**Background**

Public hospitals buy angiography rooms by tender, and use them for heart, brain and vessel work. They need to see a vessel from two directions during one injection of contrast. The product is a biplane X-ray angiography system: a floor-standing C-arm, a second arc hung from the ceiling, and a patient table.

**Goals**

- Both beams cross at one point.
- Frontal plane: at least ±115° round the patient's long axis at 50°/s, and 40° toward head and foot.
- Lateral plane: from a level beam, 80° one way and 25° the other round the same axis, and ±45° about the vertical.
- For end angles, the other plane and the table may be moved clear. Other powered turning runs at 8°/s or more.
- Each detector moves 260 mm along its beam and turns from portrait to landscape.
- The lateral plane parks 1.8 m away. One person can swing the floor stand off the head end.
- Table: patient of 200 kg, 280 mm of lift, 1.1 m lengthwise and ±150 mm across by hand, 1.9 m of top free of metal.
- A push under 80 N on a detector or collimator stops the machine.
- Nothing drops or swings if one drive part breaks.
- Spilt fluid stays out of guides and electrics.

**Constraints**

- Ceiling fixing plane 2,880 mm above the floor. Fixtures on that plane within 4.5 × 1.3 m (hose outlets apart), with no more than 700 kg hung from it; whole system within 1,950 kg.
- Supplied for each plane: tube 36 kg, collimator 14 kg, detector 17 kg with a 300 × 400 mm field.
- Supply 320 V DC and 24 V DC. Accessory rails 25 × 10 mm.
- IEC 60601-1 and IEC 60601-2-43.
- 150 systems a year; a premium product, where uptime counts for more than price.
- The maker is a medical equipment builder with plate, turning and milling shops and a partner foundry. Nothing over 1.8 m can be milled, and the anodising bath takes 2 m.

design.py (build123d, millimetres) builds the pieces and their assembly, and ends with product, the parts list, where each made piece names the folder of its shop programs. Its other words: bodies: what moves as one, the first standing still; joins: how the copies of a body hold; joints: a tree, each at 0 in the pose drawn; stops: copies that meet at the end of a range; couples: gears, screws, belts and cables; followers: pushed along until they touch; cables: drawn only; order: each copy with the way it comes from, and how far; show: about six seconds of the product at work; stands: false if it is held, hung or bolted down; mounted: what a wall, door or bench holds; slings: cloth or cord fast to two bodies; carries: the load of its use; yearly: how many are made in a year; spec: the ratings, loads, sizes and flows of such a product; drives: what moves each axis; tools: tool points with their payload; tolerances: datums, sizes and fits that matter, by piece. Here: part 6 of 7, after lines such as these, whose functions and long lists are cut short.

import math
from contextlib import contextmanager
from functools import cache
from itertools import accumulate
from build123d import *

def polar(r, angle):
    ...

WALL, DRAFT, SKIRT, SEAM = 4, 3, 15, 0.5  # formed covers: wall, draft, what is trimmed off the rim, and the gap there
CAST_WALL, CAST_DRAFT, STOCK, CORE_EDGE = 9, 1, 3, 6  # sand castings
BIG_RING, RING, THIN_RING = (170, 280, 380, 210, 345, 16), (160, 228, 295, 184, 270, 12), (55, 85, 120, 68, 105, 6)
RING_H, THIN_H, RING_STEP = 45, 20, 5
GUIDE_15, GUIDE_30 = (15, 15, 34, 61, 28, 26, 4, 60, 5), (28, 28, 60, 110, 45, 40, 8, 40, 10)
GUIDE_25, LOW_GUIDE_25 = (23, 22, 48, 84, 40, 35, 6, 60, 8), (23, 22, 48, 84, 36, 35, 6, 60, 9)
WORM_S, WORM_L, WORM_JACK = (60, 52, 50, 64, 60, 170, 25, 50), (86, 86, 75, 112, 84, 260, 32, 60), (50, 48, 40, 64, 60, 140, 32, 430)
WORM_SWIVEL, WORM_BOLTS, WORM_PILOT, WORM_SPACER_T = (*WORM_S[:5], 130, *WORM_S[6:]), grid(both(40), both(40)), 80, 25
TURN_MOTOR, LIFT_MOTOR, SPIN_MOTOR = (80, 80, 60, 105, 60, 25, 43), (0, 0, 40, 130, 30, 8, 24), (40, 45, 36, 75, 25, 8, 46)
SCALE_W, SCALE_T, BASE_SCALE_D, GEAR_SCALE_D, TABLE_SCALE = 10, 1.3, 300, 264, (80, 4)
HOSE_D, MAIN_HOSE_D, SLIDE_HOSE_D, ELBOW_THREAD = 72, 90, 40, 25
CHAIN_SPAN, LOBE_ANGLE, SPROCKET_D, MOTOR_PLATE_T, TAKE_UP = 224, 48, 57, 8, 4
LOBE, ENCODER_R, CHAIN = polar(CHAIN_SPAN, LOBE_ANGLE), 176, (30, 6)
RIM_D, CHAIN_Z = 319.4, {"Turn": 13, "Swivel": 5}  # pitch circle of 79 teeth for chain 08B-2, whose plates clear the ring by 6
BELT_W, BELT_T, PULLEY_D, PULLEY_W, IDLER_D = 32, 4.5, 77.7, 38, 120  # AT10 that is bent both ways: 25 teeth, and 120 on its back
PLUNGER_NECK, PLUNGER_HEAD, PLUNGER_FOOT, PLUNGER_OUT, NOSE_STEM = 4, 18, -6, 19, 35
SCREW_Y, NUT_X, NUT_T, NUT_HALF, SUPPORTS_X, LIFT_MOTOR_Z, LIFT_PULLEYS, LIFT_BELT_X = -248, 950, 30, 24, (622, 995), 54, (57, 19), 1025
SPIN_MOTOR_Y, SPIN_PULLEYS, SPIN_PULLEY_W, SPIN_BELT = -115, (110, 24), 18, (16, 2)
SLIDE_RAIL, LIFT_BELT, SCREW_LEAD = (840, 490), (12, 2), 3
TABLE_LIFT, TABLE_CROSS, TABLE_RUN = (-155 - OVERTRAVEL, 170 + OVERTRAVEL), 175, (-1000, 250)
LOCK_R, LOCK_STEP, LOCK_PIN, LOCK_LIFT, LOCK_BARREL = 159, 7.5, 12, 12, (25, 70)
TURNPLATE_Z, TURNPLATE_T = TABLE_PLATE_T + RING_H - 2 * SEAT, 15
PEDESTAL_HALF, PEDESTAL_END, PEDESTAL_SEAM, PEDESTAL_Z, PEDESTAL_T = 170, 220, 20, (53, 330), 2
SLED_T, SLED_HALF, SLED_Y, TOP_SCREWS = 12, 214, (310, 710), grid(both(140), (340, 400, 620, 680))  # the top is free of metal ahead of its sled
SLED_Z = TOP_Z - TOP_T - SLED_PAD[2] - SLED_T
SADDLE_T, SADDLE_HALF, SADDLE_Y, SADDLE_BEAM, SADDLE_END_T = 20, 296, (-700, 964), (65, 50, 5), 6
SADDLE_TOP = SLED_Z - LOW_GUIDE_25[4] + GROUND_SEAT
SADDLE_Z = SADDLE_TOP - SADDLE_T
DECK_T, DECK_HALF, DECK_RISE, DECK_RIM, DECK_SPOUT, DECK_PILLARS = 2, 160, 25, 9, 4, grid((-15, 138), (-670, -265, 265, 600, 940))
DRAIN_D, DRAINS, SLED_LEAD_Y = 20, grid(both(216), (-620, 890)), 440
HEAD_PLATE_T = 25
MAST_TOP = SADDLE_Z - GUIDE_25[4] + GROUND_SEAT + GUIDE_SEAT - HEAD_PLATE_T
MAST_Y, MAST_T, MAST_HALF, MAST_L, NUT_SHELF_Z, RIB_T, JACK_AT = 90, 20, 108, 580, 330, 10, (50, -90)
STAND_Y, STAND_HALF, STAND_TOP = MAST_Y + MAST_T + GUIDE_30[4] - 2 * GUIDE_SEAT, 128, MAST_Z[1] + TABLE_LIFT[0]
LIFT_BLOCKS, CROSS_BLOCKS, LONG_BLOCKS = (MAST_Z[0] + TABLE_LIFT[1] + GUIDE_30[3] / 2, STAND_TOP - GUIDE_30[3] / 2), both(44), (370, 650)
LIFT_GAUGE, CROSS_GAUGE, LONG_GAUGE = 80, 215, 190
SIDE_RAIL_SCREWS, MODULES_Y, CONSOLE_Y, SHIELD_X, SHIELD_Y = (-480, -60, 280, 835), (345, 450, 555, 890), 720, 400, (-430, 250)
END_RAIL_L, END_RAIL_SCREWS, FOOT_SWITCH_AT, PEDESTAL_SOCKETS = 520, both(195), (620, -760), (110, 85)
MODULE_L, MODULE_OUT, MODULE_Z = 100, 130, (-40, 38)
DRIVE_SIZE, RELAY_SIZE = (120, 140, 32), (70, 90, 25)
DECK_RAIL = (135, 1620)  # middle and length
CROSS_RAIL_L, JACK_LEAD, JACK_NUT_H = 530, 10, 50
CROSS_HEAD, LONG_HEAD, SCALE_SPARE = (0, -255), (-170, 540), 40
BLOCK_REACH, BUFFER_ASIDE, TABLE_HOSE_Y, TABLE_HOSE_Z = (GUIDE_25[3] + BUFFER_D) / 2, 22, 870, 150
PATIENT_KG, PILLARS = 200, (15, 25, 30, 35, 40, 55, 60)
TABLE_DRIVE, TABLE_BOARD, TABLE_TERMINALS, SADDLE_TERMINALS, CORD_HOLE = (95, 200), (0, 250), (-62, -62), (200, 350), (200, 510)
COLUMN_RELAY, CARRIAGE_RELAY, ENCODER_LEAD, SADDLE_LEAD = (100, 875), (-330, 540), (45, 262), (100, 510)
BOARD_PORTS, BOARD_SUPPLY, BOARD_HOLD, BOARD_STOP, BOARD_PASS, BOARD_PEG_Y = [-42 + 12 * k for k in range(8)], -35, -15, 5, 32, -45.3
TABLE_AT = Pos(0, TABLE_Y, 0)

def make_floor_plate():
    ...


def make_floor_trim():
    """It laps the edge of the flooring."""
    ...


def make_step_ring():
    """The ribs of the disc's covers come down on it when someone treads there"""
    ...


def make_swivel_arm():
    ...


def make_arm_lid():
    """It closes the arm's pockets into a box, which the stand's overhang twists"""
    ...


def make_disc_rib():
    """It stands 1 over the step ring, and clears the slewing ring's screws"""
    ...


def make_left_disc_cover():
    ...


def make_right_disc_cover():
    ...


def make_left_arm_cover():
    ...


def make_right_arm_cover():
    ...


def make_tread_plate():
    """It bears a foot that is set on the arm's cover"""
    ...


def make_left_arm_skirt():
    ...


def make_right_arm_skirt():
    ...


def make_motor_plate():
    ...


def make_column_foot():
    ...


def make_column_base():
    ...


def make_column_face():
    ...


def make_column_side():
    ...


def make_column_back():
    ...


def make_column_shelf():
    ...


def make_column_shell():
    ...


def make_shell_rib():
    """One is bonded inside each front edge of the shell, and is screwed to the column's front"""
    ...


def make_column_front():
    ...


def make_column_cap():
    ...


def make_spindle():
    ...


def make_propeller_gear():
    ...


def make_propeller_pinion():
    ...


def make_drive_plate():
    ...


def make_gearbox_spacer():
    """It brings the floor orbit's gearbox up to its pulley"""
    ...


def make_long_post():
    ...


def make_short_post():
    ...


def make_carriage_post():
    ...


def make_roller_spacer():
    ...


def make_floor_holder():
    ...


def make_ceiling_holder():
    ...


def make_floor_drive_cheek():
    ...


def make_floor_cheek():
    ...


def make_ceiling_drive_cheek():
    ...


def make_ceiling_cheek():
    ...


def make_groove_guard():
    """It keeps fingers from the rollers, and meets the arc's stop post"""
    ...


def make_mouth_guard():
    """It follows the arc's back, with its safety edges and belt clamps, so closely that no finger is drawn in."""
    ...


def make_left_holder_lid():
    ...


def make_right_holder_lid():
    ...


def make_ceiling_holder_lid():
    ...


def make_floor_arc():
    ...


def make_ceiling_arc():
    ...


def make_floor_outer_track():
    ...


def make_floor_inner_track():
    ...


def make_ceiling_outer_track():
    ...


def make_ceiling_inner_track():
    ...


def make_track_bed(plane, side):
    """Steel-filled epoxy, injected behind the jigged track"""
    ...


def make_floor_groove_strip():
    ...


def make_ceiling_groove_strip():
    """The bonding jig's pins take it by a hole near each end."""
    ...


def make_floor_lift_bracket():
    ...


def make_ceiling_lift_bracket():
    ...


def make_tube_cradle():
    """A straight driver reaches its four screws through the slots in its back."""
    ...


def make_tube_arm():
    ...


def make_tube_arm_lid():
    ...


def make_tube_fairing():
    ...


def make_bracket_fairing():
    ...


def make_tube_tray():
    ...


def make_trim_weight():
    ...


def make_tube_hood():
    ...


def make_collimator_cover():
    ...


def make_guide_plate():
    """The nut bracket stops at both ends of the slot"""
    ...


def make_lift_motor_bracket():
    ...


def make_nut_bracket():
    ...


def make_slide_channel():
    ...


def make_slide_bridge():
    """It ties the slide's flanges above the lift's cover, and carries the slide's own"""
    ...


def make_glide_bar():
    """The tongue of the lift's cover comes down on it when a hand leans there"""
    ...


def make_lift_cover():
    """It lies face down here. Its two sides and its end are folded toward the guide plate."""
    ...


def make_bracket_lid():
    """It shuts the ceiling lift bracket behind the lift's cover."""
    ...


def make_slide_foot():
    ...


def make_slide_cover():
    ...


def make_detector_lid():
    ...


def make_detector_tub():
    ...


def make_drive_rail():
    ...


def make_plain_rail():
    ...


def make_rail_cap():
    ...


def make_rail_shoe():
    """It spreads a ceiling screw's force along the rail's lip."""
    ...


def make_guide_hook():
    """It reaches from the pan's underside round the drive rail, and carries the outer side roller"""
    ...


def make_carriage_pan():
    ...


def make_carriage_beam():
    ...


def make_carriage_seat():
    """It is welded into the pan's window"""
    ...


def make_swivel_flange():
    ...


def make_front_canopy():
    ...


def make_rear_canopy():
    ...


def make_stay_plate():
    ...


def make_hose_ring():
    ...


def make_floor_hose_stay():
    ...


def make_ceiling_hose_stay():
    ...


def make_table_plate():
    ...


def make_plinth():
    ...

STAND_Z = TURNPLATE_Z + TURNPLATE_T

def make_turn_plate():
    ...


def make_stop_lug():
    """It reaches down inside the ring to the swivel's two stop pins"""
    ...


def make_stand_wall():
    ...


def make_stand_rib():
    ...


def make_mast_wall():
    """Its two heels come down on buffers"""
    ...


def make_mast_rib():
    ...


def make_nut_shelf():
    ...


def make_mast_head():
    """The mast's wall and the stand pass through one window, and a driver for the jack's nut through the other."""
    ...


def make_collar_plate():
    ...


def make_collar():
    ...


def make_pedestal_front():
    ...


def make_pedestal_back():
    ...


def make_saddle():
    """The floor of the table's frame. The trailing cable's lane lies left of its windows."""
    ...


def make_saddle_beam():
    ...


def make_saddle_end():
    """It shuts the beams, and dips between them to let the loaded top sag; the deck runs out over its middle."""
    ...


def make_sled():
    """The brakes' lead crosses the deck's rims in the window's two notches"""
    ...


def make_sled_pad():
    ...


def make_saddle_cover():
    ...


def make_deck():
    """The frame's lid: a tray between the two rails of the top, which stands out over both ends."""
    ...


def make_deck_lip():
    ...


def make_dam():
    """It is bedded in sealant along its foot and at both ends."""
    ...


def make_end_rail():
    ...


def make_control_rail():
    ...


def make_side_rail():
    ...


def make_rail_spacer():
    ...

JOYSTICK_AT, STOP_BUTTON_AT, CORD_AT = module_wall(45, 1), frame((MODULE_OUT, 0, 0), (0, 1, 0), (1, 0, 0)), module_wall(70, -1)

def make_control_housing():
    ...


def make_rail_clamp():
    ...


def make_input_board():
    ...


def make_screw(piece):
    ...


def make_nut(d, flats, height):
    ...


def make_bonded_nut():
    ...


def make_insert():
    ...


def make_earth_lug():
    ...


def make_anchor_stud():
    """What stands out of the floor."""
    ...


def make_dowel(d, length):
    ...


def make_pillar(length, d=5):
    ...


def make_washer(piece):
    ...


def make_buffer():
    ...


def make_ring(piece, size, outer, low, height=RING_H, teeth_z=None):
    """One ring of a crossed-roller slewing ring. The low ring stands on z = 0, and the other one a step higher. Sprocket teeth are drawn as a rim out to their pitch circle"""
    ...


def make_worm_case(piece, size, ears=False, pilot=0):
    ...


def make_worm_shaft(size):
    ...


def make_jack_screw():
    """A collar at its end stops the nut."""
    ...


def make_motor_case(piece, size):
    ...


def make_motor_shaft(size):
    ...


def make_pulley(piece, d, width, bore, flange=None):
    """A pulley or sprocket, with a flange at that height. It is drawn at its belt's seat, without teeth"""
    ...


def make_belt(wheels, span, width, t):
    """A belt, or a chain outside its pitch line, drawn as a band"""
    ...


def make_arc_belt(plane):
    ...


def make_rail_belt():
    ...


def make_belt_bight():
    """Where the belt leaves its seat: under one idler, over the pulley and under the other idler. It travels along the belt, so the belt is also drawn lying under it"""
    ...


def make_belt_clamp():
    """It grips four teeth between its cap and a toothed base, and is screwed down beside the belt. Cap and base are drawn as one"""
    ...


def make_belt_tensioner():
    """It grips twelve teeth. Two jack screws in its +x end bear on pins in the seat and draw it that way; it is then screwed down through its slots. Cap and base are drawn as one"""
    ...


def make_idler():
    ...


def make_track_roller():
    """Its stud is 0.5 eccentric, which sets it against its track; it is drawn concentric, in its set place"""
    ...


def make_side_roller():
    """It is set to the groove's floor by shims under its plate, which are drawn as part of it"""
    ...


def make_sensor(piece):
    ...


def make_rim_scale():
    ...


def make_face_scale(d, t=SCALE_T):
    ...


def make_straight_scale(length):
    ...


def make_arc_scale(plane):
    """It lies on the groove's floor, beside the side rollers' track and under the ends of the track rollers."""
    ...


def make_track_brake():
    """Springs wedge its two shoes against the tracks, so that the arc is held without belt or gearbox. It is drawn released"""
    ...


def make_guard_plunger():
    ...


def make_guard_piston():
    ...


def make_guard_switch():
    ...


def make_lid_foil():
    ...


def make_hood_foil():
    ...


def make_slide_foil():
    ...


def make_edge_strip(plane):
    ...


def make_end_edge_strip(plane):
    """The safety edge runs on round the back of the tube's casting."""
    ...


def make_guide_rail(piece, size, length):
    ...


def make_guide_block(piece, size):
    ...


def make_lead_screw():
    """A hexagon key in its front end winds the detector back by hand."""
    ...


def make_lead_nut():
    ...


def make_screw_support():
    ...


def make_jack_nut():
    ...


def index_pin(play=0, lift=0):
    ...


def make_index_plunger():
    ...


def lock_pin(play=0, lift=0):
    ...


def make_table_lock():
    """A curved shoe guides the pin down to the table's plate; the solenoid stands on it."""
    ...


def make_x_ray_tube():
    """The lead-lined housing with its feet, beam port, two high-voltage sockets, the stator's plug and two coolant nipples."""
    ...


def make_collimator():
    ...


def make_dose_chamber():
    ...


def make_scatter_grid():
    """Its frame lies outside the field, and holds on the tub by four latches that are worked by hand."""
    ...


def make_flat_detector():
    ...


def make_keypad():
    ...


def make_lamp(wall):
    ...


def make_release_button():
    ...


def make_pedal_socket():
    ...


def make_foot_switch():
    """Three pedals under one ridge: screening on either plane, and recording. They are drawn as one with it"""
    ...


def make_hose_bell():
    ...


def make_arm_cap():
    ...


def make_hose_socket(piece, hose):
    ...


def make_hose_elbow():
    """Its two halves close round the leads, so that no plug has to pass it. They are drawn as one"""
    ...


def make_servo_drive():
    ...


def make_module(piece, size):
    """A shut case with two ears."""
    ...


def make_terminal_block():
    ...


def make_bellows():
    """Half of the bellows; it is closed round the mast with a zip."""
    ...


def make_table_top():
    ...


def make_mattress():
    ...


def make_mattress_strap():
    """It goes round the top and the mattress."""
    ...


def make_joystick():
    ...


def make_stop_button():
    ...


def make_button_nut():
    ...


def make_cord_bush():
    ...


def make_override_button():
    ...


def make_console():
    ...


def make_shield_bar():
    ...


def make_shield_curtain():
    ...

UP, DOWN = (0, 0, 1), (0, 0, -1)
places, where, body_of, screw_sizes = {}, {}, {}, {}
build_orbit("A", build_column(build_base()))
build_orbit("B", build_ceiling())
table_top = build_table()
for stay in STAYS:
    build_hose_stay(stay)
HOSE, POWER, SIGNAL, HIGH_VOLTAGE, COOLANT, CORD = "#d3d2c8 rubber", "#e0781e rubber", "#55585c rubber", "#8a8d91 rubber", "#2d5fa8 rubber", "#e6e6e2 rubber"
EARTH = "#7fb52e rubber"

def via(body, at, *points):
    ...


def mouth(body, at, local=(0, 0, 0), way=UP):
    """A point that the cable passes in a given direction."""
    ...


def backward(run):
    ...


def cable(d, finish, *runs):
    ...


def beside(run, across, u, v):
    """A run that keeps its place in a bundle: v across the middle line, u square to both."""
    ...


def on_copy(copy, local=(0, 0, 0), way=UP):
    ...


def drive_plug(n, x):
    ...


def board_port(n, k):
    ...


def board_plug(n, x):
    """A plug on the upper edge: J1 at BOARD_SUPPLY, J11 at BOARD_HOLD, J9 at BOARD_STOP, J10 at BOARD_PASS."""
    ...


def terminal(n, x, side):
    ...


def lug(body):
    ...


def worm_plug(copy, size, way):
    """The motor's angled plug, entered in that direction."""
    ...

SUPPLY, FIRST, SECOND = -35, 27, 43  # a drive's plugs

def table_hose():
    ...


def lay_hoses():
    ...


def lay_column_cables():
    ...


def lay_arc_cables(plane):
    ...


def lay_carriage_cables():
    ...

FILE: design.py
def lay_table_cables():
    T = TABLE_AT
    here, saddle = (lambda *points: via("table stand", T, *points)), (lambda *points: via("saddle", T, *points))
    wall = lambda x, z: mouth("table stand", T, (x, MAST_Y - 10, z), (0, 1, 0)) + mouth("table stand", T, (x, STAND_Y + MAST_T, z + 10), (0, 1, 0))
    cable(12, POWER, mouth("floor", T, (0, 0, 6)), mouth("table stand", T, (0, 0, STAND_Z)), here((-25, 22, 120), (-62, 5, 105)), backward(terminal(3, -14, 1)))
    cable(8, POWER, terminal(3, -42, 1), here((-100, -15, 130), (-105, -55, 185), (-135, -50, 228)), backward(drive_plug(7, SUPPLY)))
    cable(8, POWER, drive_plug(7, FIRST), here((-143, -40, 165), (-132, -115, 150)), worm_plug("Jack-1", WORM_JACK, DOWN))
    cable(6, SIGNAL, terminal(3, 21, 1), here((-38, 30, 95)), wall(-25, 135), here((40, 198, 160), (85, 190, 230), (80, 190, 305), (55, 190, 322)), board_plug(3, BOARD_SUPPLY))
    cable(5, SIGNAL, backward(board_plug(3, BOARD_PASS)), here((-52, 192, 322), (-80, 192, 300), (-84, 192, 220), (-55, 198, 165)), backward(wall(-25, 148)), here((-45, 35, 125)), backward(terminal(3, 7, 1)))
    cable(5, SIGNAL, board_port(3, 5), here((-10, 182, 165)), on_copy("Table lock-1", (0, 0, TURNPLATE_Z + LOCK_BARREL[1]), DOWN))
    cable(5, SIGNAL, board_port(3, 1), backward(wall(22, 145)), here((14, 35, 115)), mouth("table stand", T, (11, -3, STAND_Z - 5), DOWN), on_copy("Table encoder-1", (0, -8, 22), (0, 1, 0)))
    cable(6, SIGNAL, on_copy("Battery-1", (-30, DRIVE_SIZE[1] / 2 - 14, 15), (0, 1, 0)), here((140, -35, 170), (105, -50, 165), (80, -12, 125), (10, -12, 100)), backward(terminal(3, 42, 1)))
    cable(4, SIGNAL, on_copy("Release button-1", (0, 0, -PEDESTAL_T - 5), DOWN), here((-60, 190, 125), (0, 188, 165)), backward(board_port(3, 3)))
    cable(6, SIGNAL, on_copy("Pedal socket-1", (0, 0, -PEDESTAL_T - 5), DOWN), here((55, 195, 112)), backward(wall(25, 100)), here((-15, 40, 92)), backward(terminal(3, 28, 1)))
    cable(7, CORD, on_copy("Foot switch-1", (0, 85, 25), (0, 1, 0)), via("floor", T, (FOOT_SWITCH_AT[0], FOOT_SWITCH_AT[1] + 250, 6), (520, 150, 6), (330, 400, 10)), here((130, 350, 80)), on_copy("Pedal socket-1", (0, 0, 34), DOWN))
    cable(4, EARTH, terminal(3, -28, 1), here((-92, 5, 88)), lug("table stand"))

    # Up the hose: the bus, the guide brakes, both stop loops, earth, and the override
    lead = lambda x, y, way: mouth("saddle", T, (SADDLE_LEAD[0] + x, SADDLE_LEAD[1] + y, SADDLE_Z + SADDLE_T / 2), way)
    stop_loops = backward(board_plug(3, BOARD_STOP)) + here((-35, 204, 322), (-92, 204, 305), (-96, 204, 210), (-50, 192, 148))
    earth_lead = terminal(3, -7, 1) + here((-50, 30, 112)) + wall(-24, 118)
    override = terminal(3, 14, 1) + here((-35, 35, 108)) + wall(-12, 124) + here((-28, 200, 142))
    leads = (7, SIGNAL, board_port(3, 0), 12, 8), (6, SIGNAL, board_port(3, 6), -4, 14), (6, SIGNAL, stop_loops, -12, 0), (4, EARTH, earth_lead, 0, -12), (5, SIGNAL, override, -12, -12)
    for k, (d, finish, start, x, y) in enumerate(leads):
        run = beside(table_hose() + mouth("saddle", T, (0, TABLE_HOSE_Y, SADDLE_Z)), (1, 0, 0), y, x)
        under_deck = saddle((8 * k - 50, TABLE_HOSE_Y - 55, SADDLE_TOP + 18), (8 * k - 68, 720, SADDLE_TOP + 7), (8 * k - 68, 590, SADDLE_TOP + 7), (50, 495 + 8 * k, SADDLE_TOP + 18))
        cable(d, finish, start, run, under_deck, lead(8, 7 * k - 14, DOWN), saddle((150 + 7 * k, 470, 785)), backward(terminal(4, 7 * k - 42, -1)))
    cable(4, EARTH, terminal(4, -21, -1), saddle((140, 402, 800)), lug("saddle"))

    # Brakes, encoder and earth go on by a loop to the mast's head, and by a trailing loop to the sled
    top, mast = (lambda *points: via("top", T, *points)), (lambda *points: via("mast", T, *points))
    lane, crown = SADDLE_TOP + 10, MAST_TOP + HEAD_PLATE_T + 14
    long_block = lambda side, y, way: mouth("top", T, (side * (LONG_GAUGE - GUIDE_25[2] / 2), LONG_BLOCKS[0] + y, lane + 8), (side * way, 0, 0))
    cross_block = lambda side, x, way: mouth("mast", T, (CROSS_BLOCKS[1] + GUIDE_25[3] / 2, side * (CROSS_GAUGE + x), crown - 6), (-way, 0, 0))
    for d, finish, s, on_sled, on_mast in ((7, SIGNAL, 0, top((-138, 332, lane + 7)) + long_block(-1, -20, 1), mast((130, -150, crown)) + cross_block(-1, -12, 1)), (4, EARTH, 7, top((-130, 380, lane + 5), (-145, 412, lane + 7), (-168, 426, lane + 9), (-186, 444, lane + 20)) + lug("top"), lug("mast"))):
        rise = lambda y: terminal(4, s + y + 21, -1) + saddle((150, 440 + s + y, 775)) + lead(-6 - s, y, UP)
        cable(d, finish, rise(7), saddle((55, 455 + s, lane + 4), (-38 - s, 380, lane), (-42 - s, 135, lane), (-45 - s, 0, lane), (-88, s - 45, lane)), top(*((s - 132, y, lane + 2) for y in (0, 60, 160, 290))), on_sled)
        cable(d, finish, rise(-7), saddle((85 - s, 440, lane), (60 - s, 160, lane), (60 - s, 70, lane - 8)), mast((120 - s, 10, crown), (70, -20 + s, crown)), on_mast)
    cable(4, SIGNAL, long_block(-1, 20, -1), top((-150, 430, lane + 8), (-152, 490, lane + 8)), on_copy("Length encoder-1", (-9, 0, 20), (1, 0, 0)))
    notch = lambda side: (mouth("top", T, (side * (DECK_HALF + 10), LONG_BLOCKS[0] + GUIDE_25[3] / 2, lane + 12), (0, 1, 0)) + top((side * (DECK_HALF + 9), SLED_LEAD_Y - 2, SLED_Z - 3))
                          + mouth("top", T, (side * (DECK_HALF - 6), SLED_LEAD_Y, SLED_Z + SLED_T / 2), (-side, 0, 0)))
    cable(4, SIGNAL, notch(-1), backward(notch(1)))
    cable(4, SIGNAL, cross_block(-1, 0, -1), mast((160, -160, crown - 6), (160, 170, crown - 6)), cross_block(1, 0, 1))
    cable(4, SIGNAL, cross_block(-1, 14, -1), mast((102, -245, crown - 6), (70, -256, crown)), on_copy("Table encoder-2", (9, 0, 20), (-1, 0, 0)))
    modules = [*((f"Control housing-{k + 1}", y) for k, y in enumerate(MODULES_Y)), ("Console-1", CONSOLE_Y)]
    for k, (module, y) in enumerate(sorted(modules, key=lambda m: m[1])):
        x, dy = polar(9, 72 * k)
        start = mouth("saddle", where[module] * CORD_AT)
        if module != "Console-1":
            stick, button = where[module] * JOYSTICK_AT, where[module] * STOP_BUTTON_AT
            start = mouth("saddle", stick, (10, 0, -32), DOWN) + start
            cable(4, SIGNAL, mouth("saddle", button, (0, 0, -28), DOWN), mouth("saddle", stick, (17.5, 0, -22), (-1, 0, 0)))
        cable(7, CORD, start, via("saddle", T, (385, y + 40, 420)), saddle((300, (y + CORD_HOLE[1]) / 2 + 110, 225 - 14 * k), (CORD_HOLE[0] + 10 + x, CORD_HOLE[1] + 30 + dy, 440)),
              mouth("saddle", T, (CORD_HOLE[0] + x, CORD_HOLE[1] + dy, SADDLE_Z - 60)), backward(terminal(4, 7 * k, -1)))
    cable(5, CORD, on_copy("Override button-1", (0, 0, -8), DOWN), on_copy("Override button-1", (0, 0, MODULE_Z[0] - MODULE_Z[1]), DOWN),
          saddle((375, CONSOLE_Y + 50, 420), (300, (CONSOLE_Y + CORD_HOLE[1]) / 2 + 110, 176), (CORD_HOLE[0] + 10, CORD_HOLE[1] + 30, 440)),
          mouth("saddle", T, (*CORD_HOLE, SADDLE_Z - 60)), backward(terminal(4, -14, -1)))


lay_hoses()
lay_column_cables()
lay_carriage_cables()
lay_table_cables()
for plane in "AB":
    lay_arc_cables(plane)


def copies(piece, shape):
    return [at * shape for at in places[piece]]


if __name__ == "__main__":
    assembly = Compound(children=[
        *copies("Anchor stud", make_anchor_stud()),  # Anchor stud
        *copies("Floor plate", make_floor_plate()),  # Floor plate
        *copies("Floor trim", make_floor_trim()),  # Floor trim
        *copies("Step ring", make_step_ring()),  # Step ring
        *copies("Base ring outer", make_ring("Base ring outer", BIG_RING, outer=True, low=True)),  # Base ring outer
        *copies("Base ring inner", make_ring("Base ring inner", BIG_RING, outer=False, low=False)),  # Base ring inner
        *copies("Buffer", make_buffer()),  # Buffer
        *copies("Swivel arm", make_swivel_arm()),  # Swivel arm
        *copies("Base scale", make_face_scale(BASE_SCALE_D)),  # Base scale
        *copies("Base encoder", make_sensor("Base encoder")),  # Base encoder
        *copies("Arm lid", make_arm_lid()),  # Arm lid
        *copies("Index plunger", make_index_plunger()),  # Index plunger
        *copies("Index pin", index_pin()),  # Index pin
        *copies("Left disc cover", make_left_disc_cover()),  # Left disc cover
        *copies("Bonded nut", make_bonded_nut()),  # Bonded nut
        *copies("Disc rib", make_disc_rib()),  # Disc rib
        *copies("Right disc cover", make_right_disc_cover()),  # Right disc cover
        *copies("Turn ring outer", make_ring("Turn ring outer", RING, outer=True, low=False, teeth_z=CHAIN_Z["Turn"])),  # Turn ring outer
        *copies("Turn ring inner", make_ring("Turn ring inner", RING, outer=False, low=True)),  # Turn ring inner
        *copies("Motor plate", make_motor_plate()),  # Motor plate
        *copies("Turn gearmotor", make_motor_case("Turn gearmotor", TURN_MOTOR)),  # Turn gearmotor

        *copies("Turn gearmotor shaft", make_motor_shaft(TURN_MOTOR)),  # Turn gearmotor shaft
        *copies("Turn sprocket", make_pulley("Turn sprocket", SPROCKET_D, CHAIN[0], TURN_MOTOR[5])),  # Turn sprocket
        *copies("Ring encoder", make_sensor("Ring encoder")),  # Ring encoder
        *copies("Turn chain", make_belt((RIM_D, SPROCKET_D), CHAIN_SPAN, *CHAIN)),  # Turn chain
        *copies("Earth lug", make_earth_lug()),  # Earth lug
        *copies("Tread plate", make_tread_plate()),  # Tread plate
        *copies("Left arm cover", make_left_arm_cover()),  # Left arm cover
        *copies("Left arm skirt", make_left_arm_skirt()),  # Left arm skirt
        *copies("Right arm cover", make_right_arm_cover()),  # Right arm cover
        *copies("Right arm skirt", make_right_arm_skirt()),  # Right arm skirt
        *copies("Column foot", make_column_foot()),  # Column foot
        *copies("Rim scale", make_rim_scale()),  # Rim scale
        *copies("Column base", make_column_base()),  # Column base
        *copies("Column face", make_column_face()),  # Column face
        *copies("Column side", make_column_side()),  # Column side
        *copies("Column front", make_column_front()),  # Column front
        *copies("Propeller ring outer", make_ring("Propeller ring outer", RING, outer=True, low=True)),  # Propeller ring outer
        *copies("Propeller ring inner", make_ring("Propeller ring inner", RING, outer=False, low=False)),  # Propeller ring inner
        *copies("Spindle", make_spindle()),  # Spindle
        *copies("Propeller gear", make_propeller_gear()),  # Propeller gear
        *copies("Gear scale", make_face_scale(GEAR_SCALE_D)),  # Gear scale
        *copies("Gear encoder", make_sensor("Gear encoder")),  # Gear encoder
        *copies("Floor holder", make_floor_holder()),  # Floor holder
        *copies("Long post", make_long_post()),  # Long post
        *copies("Drive plate", make_drive_plate()),  # Drive plate
        *copies("Propeller gearmotor", make_worm_case("Propeller gearmotor", WORM_L, pilot=WORM_PILOT)),  # Propeller gearmotor
        *copies("Propeller gearmotor shaft", make_worm_shaft(WORM_L)),  # Propeller gearmotor shaft
        *copies("Propeller pinion", make_propeller_pinion()),  # Propeller pinion
        *copies("Column back", make_column_back()),  # Column back
        *copies("Column shelf", make_column_shelf()),  # Column shelf
        *copies("Servo drive", make_servo_drive()),  # Servo drive
        *copies("Guard relay", make_module("Guard relay", RELAY_SIZE)),  # Guard relay
        *copies("Input board", make_input_board()),  # Input board
        *copies("Terminal block", make_terminal_block()),  # Terminal block
        *copies("Main hose socket", make_hose_socket("Main hose socket", MAIN_HOSE_D)),  # Main hose socket
        *copies("Hose socket", make_hose_socket("Hose socket", HOSE_D)),  # Hose socket
        *copies("Column shell", make_column_shell()),  # Column shell
        *copies("Shell rib", make_shell_rib()),  # Shell rib
        *copies("Insert", make_insert()),  # Insert
        *copies("Column cap", make_column_cap()),  # Column cap
        *copies("Floor drive cheek", make_floor_drive_cheek()),  # Floor drive cheek
        *copies("Track roller", make_track_roller()),  # Track roller
        *copies("Roller nut", make_nut(16, 24, 14.8)),  # Roller nut
        *copies("Side roller", make_side_roller()),  # Side roller
        *copies("Groove guard", make_groove_guard()),  # Groove guard
        *copies("Track brake", make_track_brake()),  # Track brake
        *copies("Gearbox spacer", make_gearbox_spacer()),  # Gearbox spacer
        *copies("Belt gearmotor", make_worm_case("Belt gearmotor", WORM_S)),  # Belt gearmotor
        *copies("Belt gearmotor shaft", make_worm_shaft(WORM_S)),  # Belt gearmotor shaft
        *copies("Drive pulley", make_pulley("Drive pulley", PULLEY_D, PULLEY_W - 2, WORM_S[6])),  # Drive pulley
        *copies("Idler", make_idler()),  # Idler
        *copies("Belt bight", make_belt_bight()),  # Belt bight
        *copies("Floor arc", make_floor_arc()),  # Floor arc
        *copies("Floor groove strip", make_floor_groove_strip()),  # Floor groove strip
        *copies("Floor outer track", make_floor_outer_track()),  # Floor outer track
        *copies("Floor inner track", make_floor_inner_track()),  # Floor inner track
        *copies("Floor outer bed", make_track_bed("A", 1)),  # Floor outer bed
        *copies("Floor inner bed", make_track_bed("A", -1)),  # Floor inner bed
        *copies("Floor edge strip", make_edge_strip("A")),  # Floor edge strip
        *copies("Floor arc scale", make_arc_scale("A")),  # Floor arc scale
        *copies("Limit magnet", make_straight_scale(SCALE_W)),  # Limit magnet
        *copies("Floor arc belt", make_arc_belt("A")),  # Floor arc belt
        *copies("Belt clamp", make_belt_clamp()),  # Belt clamp
        *copies("Belt tensioner", make_belt_tensioner()),  # Belt tensioner
        *copies("Floor cheek", make_floor_cheek()),  # Floor cheek
        *copies("Arc encoder", make_sensor("Arc encoder")),  # Arc encoder
        *copies("Limit switch", make_sensor("Limit switch")),  # Limit switch
        *copies("Left holder lid", make_left_holder_lid()),  # Left holder lid
        *copies("Lamp", make_lamp(WALL)),  # Lamp
        *copies("Mouth guard", make_mouth_guard()),  # Mouth guard
        *copies("Right holder lid", make_right_holder_lid()),  # Right holder lid
        *copies("Tube cradle", make_tube_cradle()),  # Tube cradle
        *copies("Tube fairing", make_tube_fairing()),  # Tube fairing
        *copies("Cradle edge strip", make_end_edge_strip("A")),  # Cradle edge strip
        *copies("Tube tray", make_tube_tray()),  # Tube tray
        *copies("Trim weight", make_trim_weight()),  # Trim weight
        *copies("X-ray tube", make_x_ray_tube()),  # X-ray tube
        *copies("Tube hood", make_tube_hood()),  # Tube hood
        *copies("Hood foil", make_hood_foil()),  # Hood foil
        *copies("Collimator", make_collimator()),  # Collimator
        *copies("Dose chamber", make_dose_chamber()),  # Dose chamber
        *copies("Guard switch", make_guard_switch()),  # Guard switch
        *copies("Guard piston", make_guard_piston()),  # Guard piston
        *copies("Guard plunger", make_guard_plunger()),  # Guard plunger
        *copies("Collimator cover", make_collimator_cover()),  # Collimator cover
        *copies("Floor lift bracket", make_floor_lift_bracket()),  # Floor lift bracket
        *copies("Hose elbow", make_hose_elbow()),  # Hose elbow
        *copies("Guide plate", make_guide_plate()),  # Guide plate
        *copies("Slide rail", make_guide_rail("Slide rail", GUIDE_15, SLIDE_RAIL[1])),  # Slide rail
        *copies("Slide block", make_guide_block("Slide block", GUIDE_15)),  # Slide block
        *copies("Lead screw", make_lead_screw()),  # Lead screw
        *copies("Lead nut", make_lead_nut()),  # Lead nut
        *copies("Nut bracket", make_nut_bracket()),  # Nut bracket
        *copies("Screw support", make_screw_support()),  # Screw support
        *copies("Screw pulley", make_pulley("Screw pulley", LIFT_PULLEYS[0], LIFT_BELT[0], LIFT_MOTOR[5], -1)),  # Screw pulley
        *copies("Lift motor bracket", make_lift_motor_bracket()),  # Lift motor bracket
        *copies("Lift motor", make_motor_case("Lift motor", LIFT_MOTOR)),  # Lift motor
        *copies("Lift motor shaft", make_motor_shaft(LIFT_MOTOR)),  # Lift motor shaft
        *copies("Lift belt", make_belt(LIFT_PULLEYS, LIFT_MOTOR_Z, *LIFT_BELT)),  # Lift belt
        *copies("Lift pulley", make_pulley("Lift pulley", LIFT_PULLEYS[1], LIFT_BELT[0], LIFT_MOTOR[5], LIFT_BELT[0])),  # Lift pulley
        *copies("Slide channel", make_slide_channel()),  # Slide channel
        *copies("Slide foot", make_slide_foot()),  # Slide foot
        *copies("Spin gearmotor", make_motor_case("Spin gearmotor", SPIN_MOTOR)),  # Spin gearmotor
        *copies("Spin gearmotor shaft", make_motor_shaft(SPIN_MOTOR)),  # Spin gearmotor shaft
        *copies("Spin pulley", make_pulley("Spin pulley", SPIN_PULLEYS[1], SPIN_PULLEY_W, SPIN_MOTOR[5], 0)),  # Spin pulley
        *copies("Flat detector", make_flat_detector()),  # Flat detector
        *copies("Detector tub", make_detector_tub()),  # Detector tub
        *copies("Scatter grid", make_scatter_grid()),  # Scatter grid
        *copies("Detector lid", make_detector_lid()),  # Detector lid
        *copies("Lid foil", make_lid_foil()),  # Lid foil
        *copies("Keypad", make_keypad()),  # Keypad
        *copies("Detector pulley", make_pulley("Detector pulley", SPIN_PULLEYS[0], SPIN_PULLEY_W, THIN_RING[0], 0)),  # Detector pulley
        *copies("Spin belt", make_belt(SPIN_PULLEYS, -SPIN_MOTOR_Y, *SPIN_BELT)),  # Spin belt
        *copies("Detector ring outer", make_ring("Detector ring outer", THIN_RING, outer=True, low=True, height=THIN_H)),  # Detector ring outer
        *copies("Detector ring inner", make_ring("Detector ring inner", THIN_RING, outer=False, low=False, height=THIN_H)),  # Detector ring inner
        *copies("Slide cover", make_slide_cover()),  # Slide cover
        *copies("Slide foil", make_slide_foil()),  # Slide foil
        *copies("Lift cover", make_lift_cover()),  # Lift cover
        *copies("Glide bar", make_glide_bar()),  # Glide bar
        *copies("Slide bridge", make_slide_bridge()),  # Slide bridge
        *copies("Drive rail", make_drive_rail()),  # Drive rail
        *copies("Plain rail", make_plain_rail()),  # Plain rail
        *copies("Rail cap", make_rail_cap()),  # Rail cap
        *copies("Rail shoe", make_rail_shoe()),  # Rail shoe
        *copies("Guide hook", make_guide_hook()),  # Guide hook
        *copies("Rail belt", make_rail_belt()),  # Rail belt
        *copies("Carriage pan", make_carriage_pan()),  # Carriage pan
        *copies("Carriage beam", make_carriage_beam()),  # Carriage beam
        *copies("Carriage seat", make_carriage_seat()),  # Carriage seat
        *copies("Roller spacer", make_roller_spacer()),  # Roller spacer
        *copies("Travel gearmotor", make_worm_case("Travel gearmotor", WORM_S)),  # Travel gearmotor
        *copies("Travel gearmotor shaft", make_worm_shaft(WORM_S)),  # Travel gearmotor shaft
        *copies("Carriage post", make_carriage_post()),  # Carriage post
        *copies("Swivel gearmotor", make_worm_case("Swivel gearmotor", WORM_SWIVEL)),  # Swivel gearmotor
        *copies("Swivel gearmotor shaft", make_worm_shaft(WORM_SWIVEL)),  # Swivel gearmotor shaft
        *copies("Ceiling holder", make_ceiling_holder()),  # Ceiling holder
        *copies("Swivel flange", make_swivel_flange()),  # Swivel flange
        *copies("Swivel ring outer", make_ring("Swivel ring outer", RING, outer=True, low=True, teeth_z=CHAIN_Z["Swivel"])),  # Swivel ring outer
        *copies("Swivel ring inner", make_ring("Swivel ring inner", RING, outer=False, low=False)),  # Swivel ring inner
        *copies("Front canopy", make_front_canopy()),  # Front canopy
        *copies("Rear canopy", make_rear_canopy()),  # Rear canopy
        *copies("Ceiling drive cheek", make_ceiling_drive_cheek()),  # Ceiling drive cheek
        *copies("Short post", make_short_post()),  # Short post
        *copies("Ceiling arc", make_ceiling_arc()),  # Ceiling arc
        *copies("Ceiling groove strip", make_ceiling_groove_strip()),  # Ceiling groove strip
        *copies("Ceiling outer track", make_ceiling_outer_track()),  # Ceiling outer track
        *copies("Ceiling inner track", make_ceiling_inner_track()),  # Ceiling inner track
        *copies("Ceiling outer bed", make_track_bed("B", 1)),  # Ceiling outer bed
        *copies("Ceiling inner bed", make_track_bed("B", -1)),  # Ceiling inner bed
        *copies("Ceiling edge strip", make_edge_strip("B")),  # Ceiling edge strip
        *copies("Ceiling arc scale", make_arc_scale("B")),  # Ceiling arc scale
        *copies("Ceiling arc belt", make_arc_belt("B")),  # Ceiling arc belt
        *copies("Ceiling cheek", make_ceiling_cheek()),  # Ceiling cheek
        *copies("Ceiling holder lid", make_ceiling_holder_lid()),  # Ceiling holder lid
        *copies("Tube arm", make_tube_arm()),  # Tube arm
        *copies("Tube arm lid", make_tube_arm_lid()),  # Tube arm lid
        *copies("Arm edge strip", make_end_edge_strip("B")),  # Arm edge strip
        *copies("Arm lamp", make_lamp(CAST_WALL)),  # Arm lamp
        *copies("Arm cap", make_arm_cap()),  # Arm cap
        *copies("Ceiling lift bracket", make_ceiling_lift_bracket()),  # Ceiling lift bracket
        *copies("Bracket fairing", make_bracket_fairing()),  # Bracket fairing
        *copies("Bracket lid", make_bracket_lid()),  # Bracket lid
        *copies("Table plate", make_table_plate()),  # Table plate
        *copies("Table ring outer", make_ring("Table ring outer", RING, outer=True, low=True)),  # Table ring outer
        *copies("Table ring inner", make_ring("Table ring inner", RING, outer=False, low=False)),  # Table ring inner
        *copies("Table scale", make_face_scale(*TABLE_SCALE)),  # Table scale
        *copies("Table encoder", make_sensor("Table encoder")),  # Table encoder
        *copies("Table lock", make_table_lock()),  # Table lock
        *copies("Lock pin", lock_pin()),  # Lock pin
        *copies("Plinth", make_plinth()),  # Plinth
        *copies("Turn plate", make_turn_plate()),  # Turn plate
        *copies("Stand wall", make_stand_wall()),  # Stand wall
        *copies("Stand rib", make_stand_rib()),  # Stand rib
        *copies("Stop lug", make_stop_lug()),  # Stop lug
        *copies("Jack", make_worm_case("Jack", WORM_JACK, ears=True)),  # Jack
        *copies("Jack screw", make_jack_screw()),  # Jack screw
        *copies("Jack nut", make_jack_nut()),  # Jack nut
        *copies("Battery", make_module("Battery", DRIVE_SIZE)),  # Battery
        *copies("Collar plate", make_collar_plate()),  # Collar plate
        *copies("Collar", make_collar()),  # Collar
        *copies("Mast wall", make_mast_wall()),  # Mast wall
        *copies("Nut shelf", make_nut_shelf()),  # Nut shelf
        *copies("Mast rib", make_mast_rib()),  # Mast rib
        *copies("Mast head", make_mast_head()),  # Mast head
        *copies("Mast rail", make_guide_rail("Mast rail", GUIDE_30, MAST_L)),  # Mast rail
        *copies("Mast block", make_guide_block("Mast block", GUIDE_30)),  # Mast block
        *copies("Pedestal front", make_pedestal_front()),  # Pedestal front
        *copies("Pedestal back", make_pedestal_back()),  # Pedestal back
        *copies("Release button", make_release_button()),  # Release button
        *copies("Pedal socket", make_pedal_socket()),  # Pedal socket
        *copies("Foot switch", make_foot_switch()),  # Foot switch
        *copies("Saddle", make_saddle()),  # Saddle
        *copies("Saddle beam", make_saddle_beam()),  # Saddle beam
        *copies("Saddle end", make_saddle_end()),  # Saddle end
        *copies("Cross scale", make_straight_scale(2 * TABLE_CROSS + SCALE_SPARE)),  # Cross scale
        *copies("Length scale", make_straight_scale(TABLE_RUN[1] - TABLE_RUN[0] + SCALE_SPARE)),  # Length scale
        *copies("Cross rail", make_guide_rail("Cross rail", GUIDE_25, CROSS_RAIL_L)),  # Cross rail
        *copies("Cross block", make_guide_block("Cross block", GUIDE_25)),  # Cross block
        *copies("Deck", make_deck()),  # Deck
        *copies("Deck lip", make_deck_lip()),  # Deck lip
        *copies("Dam", make_dam()),  # Dam
        *copies("Deck rail", make_guide_rail("Deck rail", LOW_GUIDE_25, DECK_RAIL[1])),  # Deck rail
        *copies("Deck block", make_guide_block("Deck block", LOW_GUIDE_25)),  # Deck block
        *copies("Sled", make_sled()),  # Sled
        *copies("Sled pad", make_sled_pad()),  # Sled pad
        *copies("Length encoder", make_sensor("Length encoder")),  # Length encoder
        *copies("Table top", make_table_top()),  # Table top
        *copies("Bellows", make_bellows()),  # Bellows
        *copies("Saddle cover", make_saddle_cover()),  # Saddle cover
        *copies("Rail spacer", make_rail_spacer()),  # Rail spacer
        *copies("Side rail", make_side_rail()),  # Side rail
        *copies("End rail", make_end_rail()),  # End rail
        *copies("Control rail", make_control_rail()),  # Control rail
        *copies("Shield bar", make_shield_bar()),  # Shield bar
        *copies("Shield curtain", make_shield_curtain()),  # Shield curtain
        *copies("Control housing", make_control_housing()),  # Control housing
        *copies("Stop button", make_stop_button()),  # Stop button
        *copies("Button nut", make_button_nut()),  # Button nut
        *copies("Joystick", make_joystick()),  # Joystick
        *copies("Cord bush", make_cord_bush()),  # Cord bush
        *copies("Rail clamp", make_rail_clamp()),  # Rail clamp
        *copies("Console", make_console()),  # Console
        *copies("Override button", make_override_button()),  # Override button
        *copies("Mattress", make_mattress()),  # Mattress
        *copies("Mattress strap", make_mattress_strap()),  # Mattress strap
        *copies("Stay plate", make_stay_plate()),  # Stay plate
        *copies("Floor hose stay", make_floor_hose_stay()),  # Floor hose stay
        *copies("Hose ring", make_hose_ring()),  # Hose ring
        *copies("Hose bell", make_hose_bell()),  # Hose bell
        *copies("Ceiling hose stay", make_ceiling_hose_stay()),  # Ceiling hose stay
        *copies("Dowel 8x24", make_dowel(8, 24)),  # Dowel 8x24
        *copies("Dowel 8x18", make_dowel(8, 18)),  # Dowel 8x18
        *copies("Dowel 16x28", make_dowel(16, 28)),  # Dowel 16x28
        *copies("Nut M4", make_nut(4, 7, 3.2)),  # Nut M4
        *copies("Nut M12", make_nut(12, 18, 10.8)),  # Nut M12
        *copies("Nut M16", make_nut(16, 24, 14.8)),  # Nut M16
        *copies("Washer M4", make_washer("Washer M4")),  # Washer M4
        *copies("Wide washer", make_washer("Wide washer")),  # Wide washer
        *copies("Sealing washer", make_washer("Sealing washer")),  # Sealing washer
        *copies("Lock washer", make_washer("Lock washer")),  # Lock washer
        *copies("Pillar M4x35", make_pillar(NOSE_STEM, 4)),  # Pillar M4x35
        *copies("Pillar M5x15", make_pillar(15)),  # Pillar M5x15
        *copies("Pillar M5x25", make_pillar(25)),  # Pillar M5x25
        *copies("Pillar M5x30", make_pillar(30)),  # Pillar M5x30
        *copies("Pillar M5x35", make_pillar(35)),  # Pillar M5x35
        *copies("Pillar M5x40", make_pillar(40)),  # Pillar M5x40
        *copies("Pillar M5x55", make_pillar(55)),  # Pillar M5x55
        *copies("Pillar M5x60", make_pillar(60)),  # Pillar M5x60
        *copies("Elbow nut", make_nut(ELBOW_THREAD, 32, 6)),  # Elbow nut
        *copies("Button screw M4x8", make_screw("Button screw M4x8")),  # Button screw M4x8
        *copies("Button screw M4x10", make_screw("Button screw M4x10")),  # Button screw M4x10
        *copies("Button screw M4x12", make_screw("Button screw M4x12")),  # Button screw M4x12
        *copies("Button screw M5x12", make_screw("Button screw M5x12")),  # Button screw M5x12
        *copies("Button screw M5x16", make_screw("Button screw M5x16")),  # Button screw M5x16
        *copies("Button screw M6x16", make_screw("Button screw M6x16")),  # Button screw M6x16
        *copies("Screw M3x16", make_screw("Screw M3x16")),  # Screw M3x16
        *copies("Screw M4x10", make_screw("Screw M4x10")),  # Screw M4x10
        *copies("Screw M4x12", make_screw("Screw M4x12")),  # Screw M4x12
        *copies("Screw M4x16", make_screw("Screw M4x16")),  # Screw M4x16
        *copies("Screw M4x20", make_screw("Screw M4x20")),  # Screw M4x20
        *copies("Screw M5x10", make_screw("Screw M5x10")),  # Screw M5x10
        *copies("Screw M5x16", make_screw("Screw M5x16")),  # Screw M5x16
        *copies("Screw M5x20", make_screw("Screw M5x20")),  # Screw M5x20
        *copies("Screw M5x25", make_screw("Screw M5x25")),  # Screw M5x25
        *copies("Screw M5x45", make_screw("Screw M5x45")),  # Screw M5x45
        *copies("Screw M6x20", make_screw("Screw M6x20")),  # Screw M6x20
        *copies("Screw M6x25", make_screw("Screw M6x25")),  # Screw M6x25
        *copies("Screw M6x30", make_screw("Screw M6x30")),  # Screw M6x30
        *copies("Screw M8x20", make_screw("Screw M8x20")),  # Screw M8x20
        *copies("Screw M8x25", make_screw("Screw M8x25")),  # Screw M8x25
        *copies("Screw M8x30", make_screw("Screw M8x30")),  # Screw M8x30
        *copies("Screw M8x40", make_screw("Screw M8x40")),  # Screw M8x40
        *copies("Screw M8x55", make_screw("Screw M8x55")),  # Screw M8x55
        *copies("Screw M8x100", make_screw("Screw M8x100")),  # Screw M8x100
        *copies("Screw M10x35", make_screw("Screw M10x35")),  # Screw M10x35
        *copies("Screw M10x40", make_screw("Screw M10x40")),  # Screw M10x40
        *copies("Screw M10x45", make_screw("Screw M10x45")),  # Screw M10x45
        *copies("Screw M10x50", make_screw("Screw M10x50")),  # Screw M10x50
        *copies("Screw M10x60", make_screw("Screw M10x60")),  # Screw M10x60
        *copies("Screw M10x65", make_screw("Screw M10x65")),  # Screw M10x65
        *copies("Screw M10x130", make_screw("Screw M10x130")),  # Screw M10x130
        *copies("Screw M12x40", make_screw("Screw M12x40")),  # Screw M12x40
        *copies("Screw M12x50", make_screw("Screw M12x50")),  # Screw M12x50
        *copies("Screw M12x55", make_screw("Screw M12x55")),  # Screw M12x55
        *copies("Screw M12x100", make_screw("Screw M12x100")),  # Screw M12x100
        *copies("Screw M12x110", make_screw("Screw M12x110")),  # Screw M12x110
        *copies("Screw M12x120", make_screw("Screw M12x120")),  # Screw M12x120
        *copies("Screw M12x140", make_screw("Screw M12x140")),  # Screw M12x140
        *copies("Screw M12x150", make_screw("Screw M12x150")),  # Screw M12x150
        *copies("Set screw M4x5", make_screw("Set screw M4x5")),  # Set screw M4x5
        *copies("Set screw M5x25", make_screw("Set screw M5x25")),  # Set screw M5x25
        *copies("Set screw M6x8", make_screw("Set screw M6x8")),  # Set screw M6x8
        *copies("Set screw M6x10", make_screw("Set screw M6x10")),  # Set screw M6x10
        *copies("Set screw M10x10", make_screw("Set screw M10x10")),  # Set screw M10x10
        *copies("Sunk screw M4x12", make_screw("Sunk screw M4x12")),  # Sunk screw M4x12
        *copies("Sunk screw M6x20", make_screw("Sunk screw M6x20")),  # Sunk screw M6x20
        *copies("Sunk screw M6x30", make_screw("Sunk screw M6x30")),  # Sunk screw M6x30
        *copies("Sunk screw M8x25", make_screw("Sunk screw M8x25")),  # Sunk screw M8x25
        *copies("Sunk screw M10x35", make_screw("Sunk screw M10x35")),  # Sunk screw M10x35
        *copies("Sunk screw M10x45", make_screw("Sunk screw M10x45")),  # Sunk screw M10x45
    ])

WHITE, GREY, COVER = "#e8e8e3 paint", "#9a9da0 paint", "#ecece7 plastic"
STEEL, ZINC, BLACK = "mild steel S235", "zinc steel", "#1c1c1e plastic"
MADE = [  # material, finish, pieces
    (STEEL, GREY, ["Floor plate", "Arm lid", "Motor plate", "Column foot", "Column base", "Column face", "Column side", "Column back", "Column shelf", "Drive plate", "Tube tray", "Trim weight",
                   "Slide channel", "Slide foot", "Carriage pan", "Carriage beam", "Carriage seat", "Swivel flange", "Collar plate", "Tread plate", "Stop lug"]),
    (STEEL, WHITE, ["Column front", "Pedestal front", "Pedestal back", "Saddle end"]),
    ("structural steel S355", GREY, ["Table plate", "Turn plate", "Stand wall", "Stand rib", "Mast wall", "Mast rib", "Nut shelf", "Sled"]),
    ("structural steel S355", WHITE, ["Stay plate", "Floor hose stay", "Ceiling hose stay", "Mast head", "Saddle", "Saddle beam"]),
    (STEEL, ZINC, ["Long post", "Short post", "Carriage post", "Roller spacer", "Gearbox spacer", "Groove guard", "Lift motor bracket", "Rail spacer", "Rail shoe", "Guide hook"]),
    ("structural steel S355", ZINC, ["Floor drive cheek", "Floor cheek", "Ceiling drive cheek", "Ceiling cheek"]),
    ("steel C45", WHITE, ["Spindle"]),
    ("alloy steel 42CrMo4", "blackened steel", ["Propeller gear", "Propeller pinion"]),
    ("stainless spring steel 301", "stainless steel", ["Floor outer track", "Floor inner track", "Ceiling outer track", "Ceiling inner track"]),
    ("stainless steel 304", "stainless steel", ["Control rail", "Side rail", "End rail", "Floor trim", "Deck"]),
    ("cast iron", GREY, ["Swivel arm"]),
    ("aluminium A356", WHITE, ["Floor holder", "Ceiling holder", "Floor lift bracket", "Ceiling lift bracket", "Tube cradle", "Tube arm"]),
    ("aluminium 6061-T6", WHITE, ["Floor arc", "Ceiling arc", "Hose ring"]),
    ("aluminium 6061-T6", "aluminium", ["Guide plate", "Nut bracket", "Slide bridge", "Sled pad"]),
    ("aluminium 6063-T6", "aluminium", ["Drive rail", "Plain rail", "Rail clamp", "Dam"]),
    ("aluminium 5052-H32", WHITE, ["Tube arm lid", "Mouth guard", "Lift cover", "Bracket lid"]),
    ("aluminium 7075-T6", "#7f9dc4 aluminium", ["Floor groove strip"]),
    ("aluminium 7075-T6", "#d9bd6a aluminium", ["Ceiling groove strip"]),
    ("ABS V0", COVER, ["Left arm cover", "Right arm cover", "Column shell", "Column cap", "Left holder lid", "Right holder lid", "Ceiling holder lid", "Tube hood", "Collimator cover", "Slide cover",
                       "Detector lid", "Detector tub", "Front canopy", "Rear canopy", "Collar", "Saddle cover", "Tube fairing", "Bracket fairing", "Control housing"]),
    ("ABS V0", "#cfd2d8 plastic", ["Left disc cover", "Right disc cover", "Left arm skirt", "Right arm skirt"]),
    ("ABS V0", "#8d9094 plastic", ["Plinth", "Disc rib", "Shell rib", "Step ring"]),
    ("ABS V0", BLACK, ["Rail cap"]),
    ("acetal (POM)", COVER, ["Glide bar"]),
    ("TPU", "#dcdcd6 rubber", ["Deck lip"]),
    ("FR4", "green plastic", ["Input board"])]
BOUGHT = [  # what is ordered, its material and finish, and the grams of each of its parts
    ("sealed slewing ring 170 x 380 x 45", "steel", "steel", {"Base ring outer": 15200, "Base ring inner": 12000}),
    ("sealed crossed-roller ring 160 x 295 x 45 with a rim of 79 teeth for chain 08B-2", "steel", "steel", {"Turn ring outer": 8200, "Turn ring inner": 6400, "Swivel ring outer": 8000, "Swivel ring inner": 6500}),
    ("sealed crossed-roller ring 160 x 295 x 45", "steel", "steel", {"Propeller ring outer": 8000, "Propeller ring inner": 6400, "Table ring outer": 8000, "Table ring inner": 6500}),
    ("sealed crossed-roller ring 55 x 120 x 20", "steel", "steel", {"Detector ring outer": 630, "Detector ring inner": 400}),
    ("spring-loaded solenoid index plunger 24 V 30 W with position switch", "steel", ZINC, {"Index plunger": 1900, "Index pin": 340}),
    ("spring-loaded solenoid lock bolt 12, 24 V 15 W, with position switch", "steel", ZINC, {"Table lock": 620, "Lock pin": 115}),
    ("planetary servo gearmotor 320 V 200 W 320:1 with reinforced output bearing, brake and absolute multi-turn encoder", "steel", "#2b2d30 paint", {"Turn gearmotor": 4200, "Turn gearmotor shaft": 310}),
    ("two-stage worm servo gearmotor size 50, 320 V 200 W 320:1, 140 Nm, with brake and absolute multi-turn encoder", "aluminium", "#2b2d30 paint", {"Swivel gearmotor": 5200, "Swivel gearmotor shaft": 730}),
    ("worm servo gearmotor size 50, 320 V 600 W 40:1, 76 Nm, with brake and absolute multi-turn encoder", "aluminium", "#2b2d30 paint", {"Belt gearmotor": 5800, "Belt gearmotor shaft": 730}),
    ("worm servo gearmotor size 50, 320 V 400 W 80:1, 65 Nm, with brake and absolute multi-turn encoder", "aluminium", "#2b2d30 paint", {"Travel gearmotor": 5400, "Travel gearmotor shaft": 730}),
    ("worm servo gearmotor size 75, 320 V 1.5 kW 60:1, 200 Nm, with brake and absolute multi-turn encoder", "aluminium", "#2b2d30 paint", {"Propeller gearmotor": 17500, "Propeller gearmotor shaft": 2700}),
    ("servo motor 320 V 150 W with brake and absolute multi-turn encoder", "aluminium", "#2b2d30 paint", {"Lift motor": 780, "Lift motor shaft": 60}),
    ("planetary servo gearmotor 320 V 30 W 100:1 with brake and absolute multi-turn encoder", "aluminium", "#2b2d30 paint", {"Spin gearmotor": 720, "Spin gearmotor shaft": 55}),
    ("ball screw jack 32 x 10, 12:1, with safety nut, stop collar, servo motor 320 V 600 W, two brakes and absolute multi-turn encoder", "steel", "#2b2d30 paint", {"Jack": 5200, "Jack screw": 3400, "Jack nut": 850}),
    (f"self-locking lead screw Tr16 x {SCREW_LEAD} with flanged bronze nut and safety nut", "steel", "steel", {"Lead screw": 600, "Lead nut": 190}),
    ("spindle support bearing 10, centre height 32", "steel", "blackened steel", {"Screw support": 300}),
    ("linear guide size 15, 490 long, block threads 5 deep", "steel", "steel", {"Slide rail": 710, "Slide block": 200}),
    ("linear roller guide size 30, 580 long, C0 82 kN a block, block threads 10 deep", "steel", "steel", {"Mast rail": 2560, "Mast block": 900}),
    ("linear guide size 25, 530 long, block threads 8 deep, with spring-applied brake 24 V", "steel", "steel", {"Cross rail": 1700, "Cross block": 700}),
    ("linear guide size 25, 1620 long, slim blocks 36 high with threads 9 deep, with spring-applied brake 24 V", "steel", "steel", {"Deck rail": 5200, "Deck block": 700}),
    ("spring-applied wedge brake 24 V 10 W for a 36 track, holding 800 N", "steel", ZINC, {"Track brake": 560}),
    ("belt rack set AT10 x 32, steel cord, with pulley of 25 teeth", "rubber", "#e2e2dc rubber", {"Floor arc belt": 520, "Ceiling arc belt": 720, "Rail belt": 600, "Belt bight": 60}),
    ("belt rack set AT10 x 32, steel cord, with pulley of 25 teeth", "steel", "steel", {"Drive pulley": 1150}),
    ("belt clamp AT10 x 32, 40 long", "steel", ZINC, {"Belt clamp": 120}),
    ("toothed belt clamp AT10 x 32, 120 long, with screwed cap, and slots for 15 of take-up", "steel", ZINC, {"Belt tensioner": 330}),
    ("injectable steel-filled epoxy resin for bedding guideways, 140 MPa in compression", "epoxy resin", "grey plastic", {"Floor outer bed": 175, "Floor inner bed": 165, "Ceiling outer bed": 240, "Ceiling inner bed": 235}),
    ("back idler 120 x 38 on ball bearings", "aluminium", "aluminium", {"Idler": 1150}),
    ("sprocket 08B-2, 14 teeth, keyed", "steel", "steel", {"Turn sprocket": 500}),
    ("roller chain 08B-2, 88 links, with connecting link", "steel", "blackened steel", {"Turn chain": 1470}),
    ("timing pulley HTD 3M, 60 teeth, one flange, keyed", "aluminium", "aluminium", {"Screw pulley": 85}),
    ("timing pulley HTD 3M, 20 teeth, one flange, keyed", "aluminium", "aluminium", {"Lift pulley": 10}),
    ("timing belt HTD 234-3M x 12", "rubber", "black rubber", {"Lift belt": 8}),
    ("timing pulley HTD 3M, 115 teeth, one flange, bored 55", "aluminium", "aluminium", {"Detector pulley": 340}),
    ("timing pulley HTD 3M, 25 teeth, one flange, keyed", "aluminium", "aluminium", {"Spin pulley": 19}),
    ("timing belt HTD 456-3M x 16", "rubber", "black rubber", {"Spin belt": 20}),
    ("sealed track roller 35 x 18 with eccentric stud M16 x 1.5", "steel", "steel", {"Track roller": 180}),
    ("self-locking hexagon nut M16 x 1.5", "steel", ZINC, {"Roller nut": 33}),
    ("bonding nut M8 on a plate of 16", "steel", ZINC, {"Bonded nut": 9}),
    ("ring lug M5 for 4 mm2, with toothed washer", "copper", "copper", {"Earth lug": 2}),
    ("side guide roller 20 on a plate, with shims", "steel", ZINC, {"Side roller": 95}),
    ("steel stop post 20 x 20 with rubber sleeve and M8 stud", "steel", "black rubber", {"Buffer": 40}),
    ("absolute magnetic encoder head 24 V, CANopen, on a cranked stalk", "aluminium", BLACK, {"Ring encoder": 60}),
    ("absolute magnetic encoder head 24 V, CANopen, 58 high", "aluminium", BLACK, {"Base encoder": 55}),
    ("absolute magnetic encoder head 24 V, CANopen, 36 high", "aluminium", BLACK, {"Table encoder": 40}),
    ("absolute magnetic encoder head 24 V, CANopen, 32 high", "aluminium", BLACK, {"Length encoder": 38}),
    ("absolute magnetic encoder head 24 V, CANopen, 21 high", "aluminium", BLACK, {"Arc encoder": 30}),
    ("absolute magnetic encoder head 24 V, CANopen, 10 high", "aluminium", BLACK, {"Gear encoder": 15}),
    ("absolute magnetic pole ring 295, read on its rim", "steel", BLACK, {"Rim scale": 55}),
    ("absolute magnetic pole ring 300, read on its face", "steel", BLACK, {"Base scale": 55}),
    ("absolute magnetic pole ring 264, read on its face", "steel", BLACK, {"Gear scale": 50}),
    ("absolute magnetic pole ring 80, read on its face", "steel", BLACK, {"Table scale": 65}),
    ("absolute magnetic scale 10 x 1.3, self-adhesive", "steel", BLACK, {"Cross scale": 25, "Length scale": 80}),
    ("absolute magnetic arc scale 10 x 1.3, self-adhesive, with cover strip", "steel", "#7f9dc4 paint", {"Floor arc scale": 125}),

    ("absolute magnetic arc scale 10 x 1.3, self-adhesive, with cover strip", "steel", "#d9bd6a paint", {"Ceiling arc scale": 185}),
    ("switching magnet 10 x 10 x 1.3", "steel", ZINC, {"Limit magnet": 1}),
    ("magnetic limit switch 24 V", "ABS", BLACK, {"Limit switch": 30}),
    ("all-round collision switch 32 with M8 stud, two break contacts, cone seat, spring preload 15 N, stroke 6 along and across", "aluminium", "aluminium", {"Guard switch": 25, "Guard piston": 11, "Guard plunger": 6}),
    ("self-adhesive capacitive guard foil 24 V, shielded, cut to size, range 30, with two-channel evaluator", "PET", "#c9a15a plastic", {"Lid foil": 360, "Slide foil": 380, "Hood foil": 430}),
    ("two-channel safety relay 24 V for safety edges and guard switches, three inputs, with timed two-channel override input", "PA6", "#d9b91e plastic", {"Guard relay": 150}),
    ("battery module 24 V 1.5 Ah, NiMH, with charger, fuse and changeover", "ABS", BLACK, {"Battery": 750}),
    ("snap-in push button 16, for release", "PC", "#2fb58a plastic", {"Release button": 8}),
    ("snap-in round socket 16, 8 poles, with its plug", "PA6", "grey plastic", {"Pedal socket": 20}),
    ("dead-man foot switch 24 V, three pedals, IPX8", "aluminium", GREY, {"Foot switch": 2400}),
    ("two-axis servo drive 320 V DC 8 A, 20 A peak, CAN, safe torque off", "aluminium", "aluminium", {"Servo drive": 650}),
    ("triple-deck terminal block, 39 ways, 500 V 32 A, with fuse and earth terminals", "PA6", "grey plastic", {"Terminal block": 200}),
    ("rotating-anode X-ray tube assembly 125 kV, liquid cooled", "aluminium", GREY, {"X-ray tube": 36000}),
    ("motorised collimator 24 V with turning blades", "aluminium", GREY, {"Collimator": 14000}),
    ("dose area product chamber 148 x 148", "PC", "#3b3e44 plastic", {"Dose chamber": 50}),
    ("flat panel detector 300 x 400, 24 V", "aluminium", GREY, {"Flat detector": 17000}),
    ("anti-scatter grid 300 x 400 in a frame with four push-pull latches", "aluminium", "#c8cacb paint", {"Scatter grid": 1100}),
    ("membrane keypad, four keys", "PET", "#4a5560 plastic", {"Keypad": 6}),
    ("snap-in indicator lamp 24 V", "PC", "#2fb58a plastic", {"Lamp": 3, "Arm lamp": 3}),
    ("flanged socket for 72 hose, with strain relief", "PA6", COVER, {"Hose socket": 95}),
    ("flanged socket for 90 hose, with strain relief", "PA6", COVER, {"Main hose socket": 120}),
    ("divisible swivel elbow for 40 hose, M25 x 1.5", "PA6", COVER, {"Hose elbow": 60}),
    ("lock nut M25 x 1.5", "PA6", COVER, {"Elbow nut": 3}),
    ("resin anchor stud M16", "steel", ZINC, {"Anchor stud": 60}),
    ("pressure-sensitive safety edge 20 x 11, four-wire", "rubber", "black rubber", {"Floor edge strip": 620, "Ceiling edge strip": 860, "Arm edge strip": 350, "Cradle edge strip": 150}),
    ("folded bellows of coated fabric, half", "fabric", "black fabric", {"Bellows": 700}),
    ("carbon fibre sandwich table top 2800 x 450", "PA6-GF30", "#2a2c2e plastic", {"Table top": 19000}),
    ("foam mattress with wipeable cover", "foam", "#23384f fabric", {"Mattress": 4200}),
    ("hook-and-loop strap 50 x 1200", "fabric", "black fabric", {"Mattress strap": 50}),
    ("snap-in cover cap 8", "PA6", COVER, {"Arm cap": 1}),
    ("ceiling rose for hose 90", "ABS", COVER, {"Hose bell": 100}),
    ("snap-in joystick module 24 V, CAN", "ABS", COVER, {"Joystick": 130}),
    ("emergency stop button M22 x 1, two channels", "PC", "#c0281e plastic", {"Stop button": 40}),
    ("ring nut M22 x 1", "PA6", BLACK, {"Button nut": 2}),
    ("snap-in strain relief bush for 7 cord", "PA6", COVER, {"Cord bush": 1}),
    ("touch-screen console 24 V for 25 x 10 rail", "ABS", COVER, {"Console": 1600}),
    ("hold-to-run push button M16, two make contacts, IP65", "PC", BLACK, {"Override button": 10}),
    ("lower-body radiation shield 0.5 mm Pb", "aluminium", "#6d7177 paint", {"Shield bar": 1300}),
    ("lower-body radiation shield 0.5 mm Pb", "rubber", "#b9bdc9 rubber", {"Shield curtain": 6200}),
    ("wide washer 5.3 x 15 x 1.2", "steel", ZINC, {"Wide washer": 1.5}),
    ("bonded sealing washer 5.7 x 10 x 1, stainless with EPDM lip", "stainless steel 304", "stainless steel", {"Sealing washer": 0.4}),
    ("wedge-locking washer pair 8.7 x 13.5 x 2.5", "steel", ZINC, {"Lock washer": 1.5}),
    (f"hexagon pillar M4 x {NOSE_STEM}, male and female", "steel", ZINC, {f"Pillar M4x{NOSE_STEM}": 11}),
    *((f"hexagon pillar M5 x {n}, male and female", "steel", ZINC, {f"Pillar M5x{n}": round(0.43 * n)}) for n in PILLARS)]
STANDARD = {"Screw": "ISO4762", "Button screw": "ISO7380", "Sunk screw": "ISO10642", "Set screw": "ISO4026"}
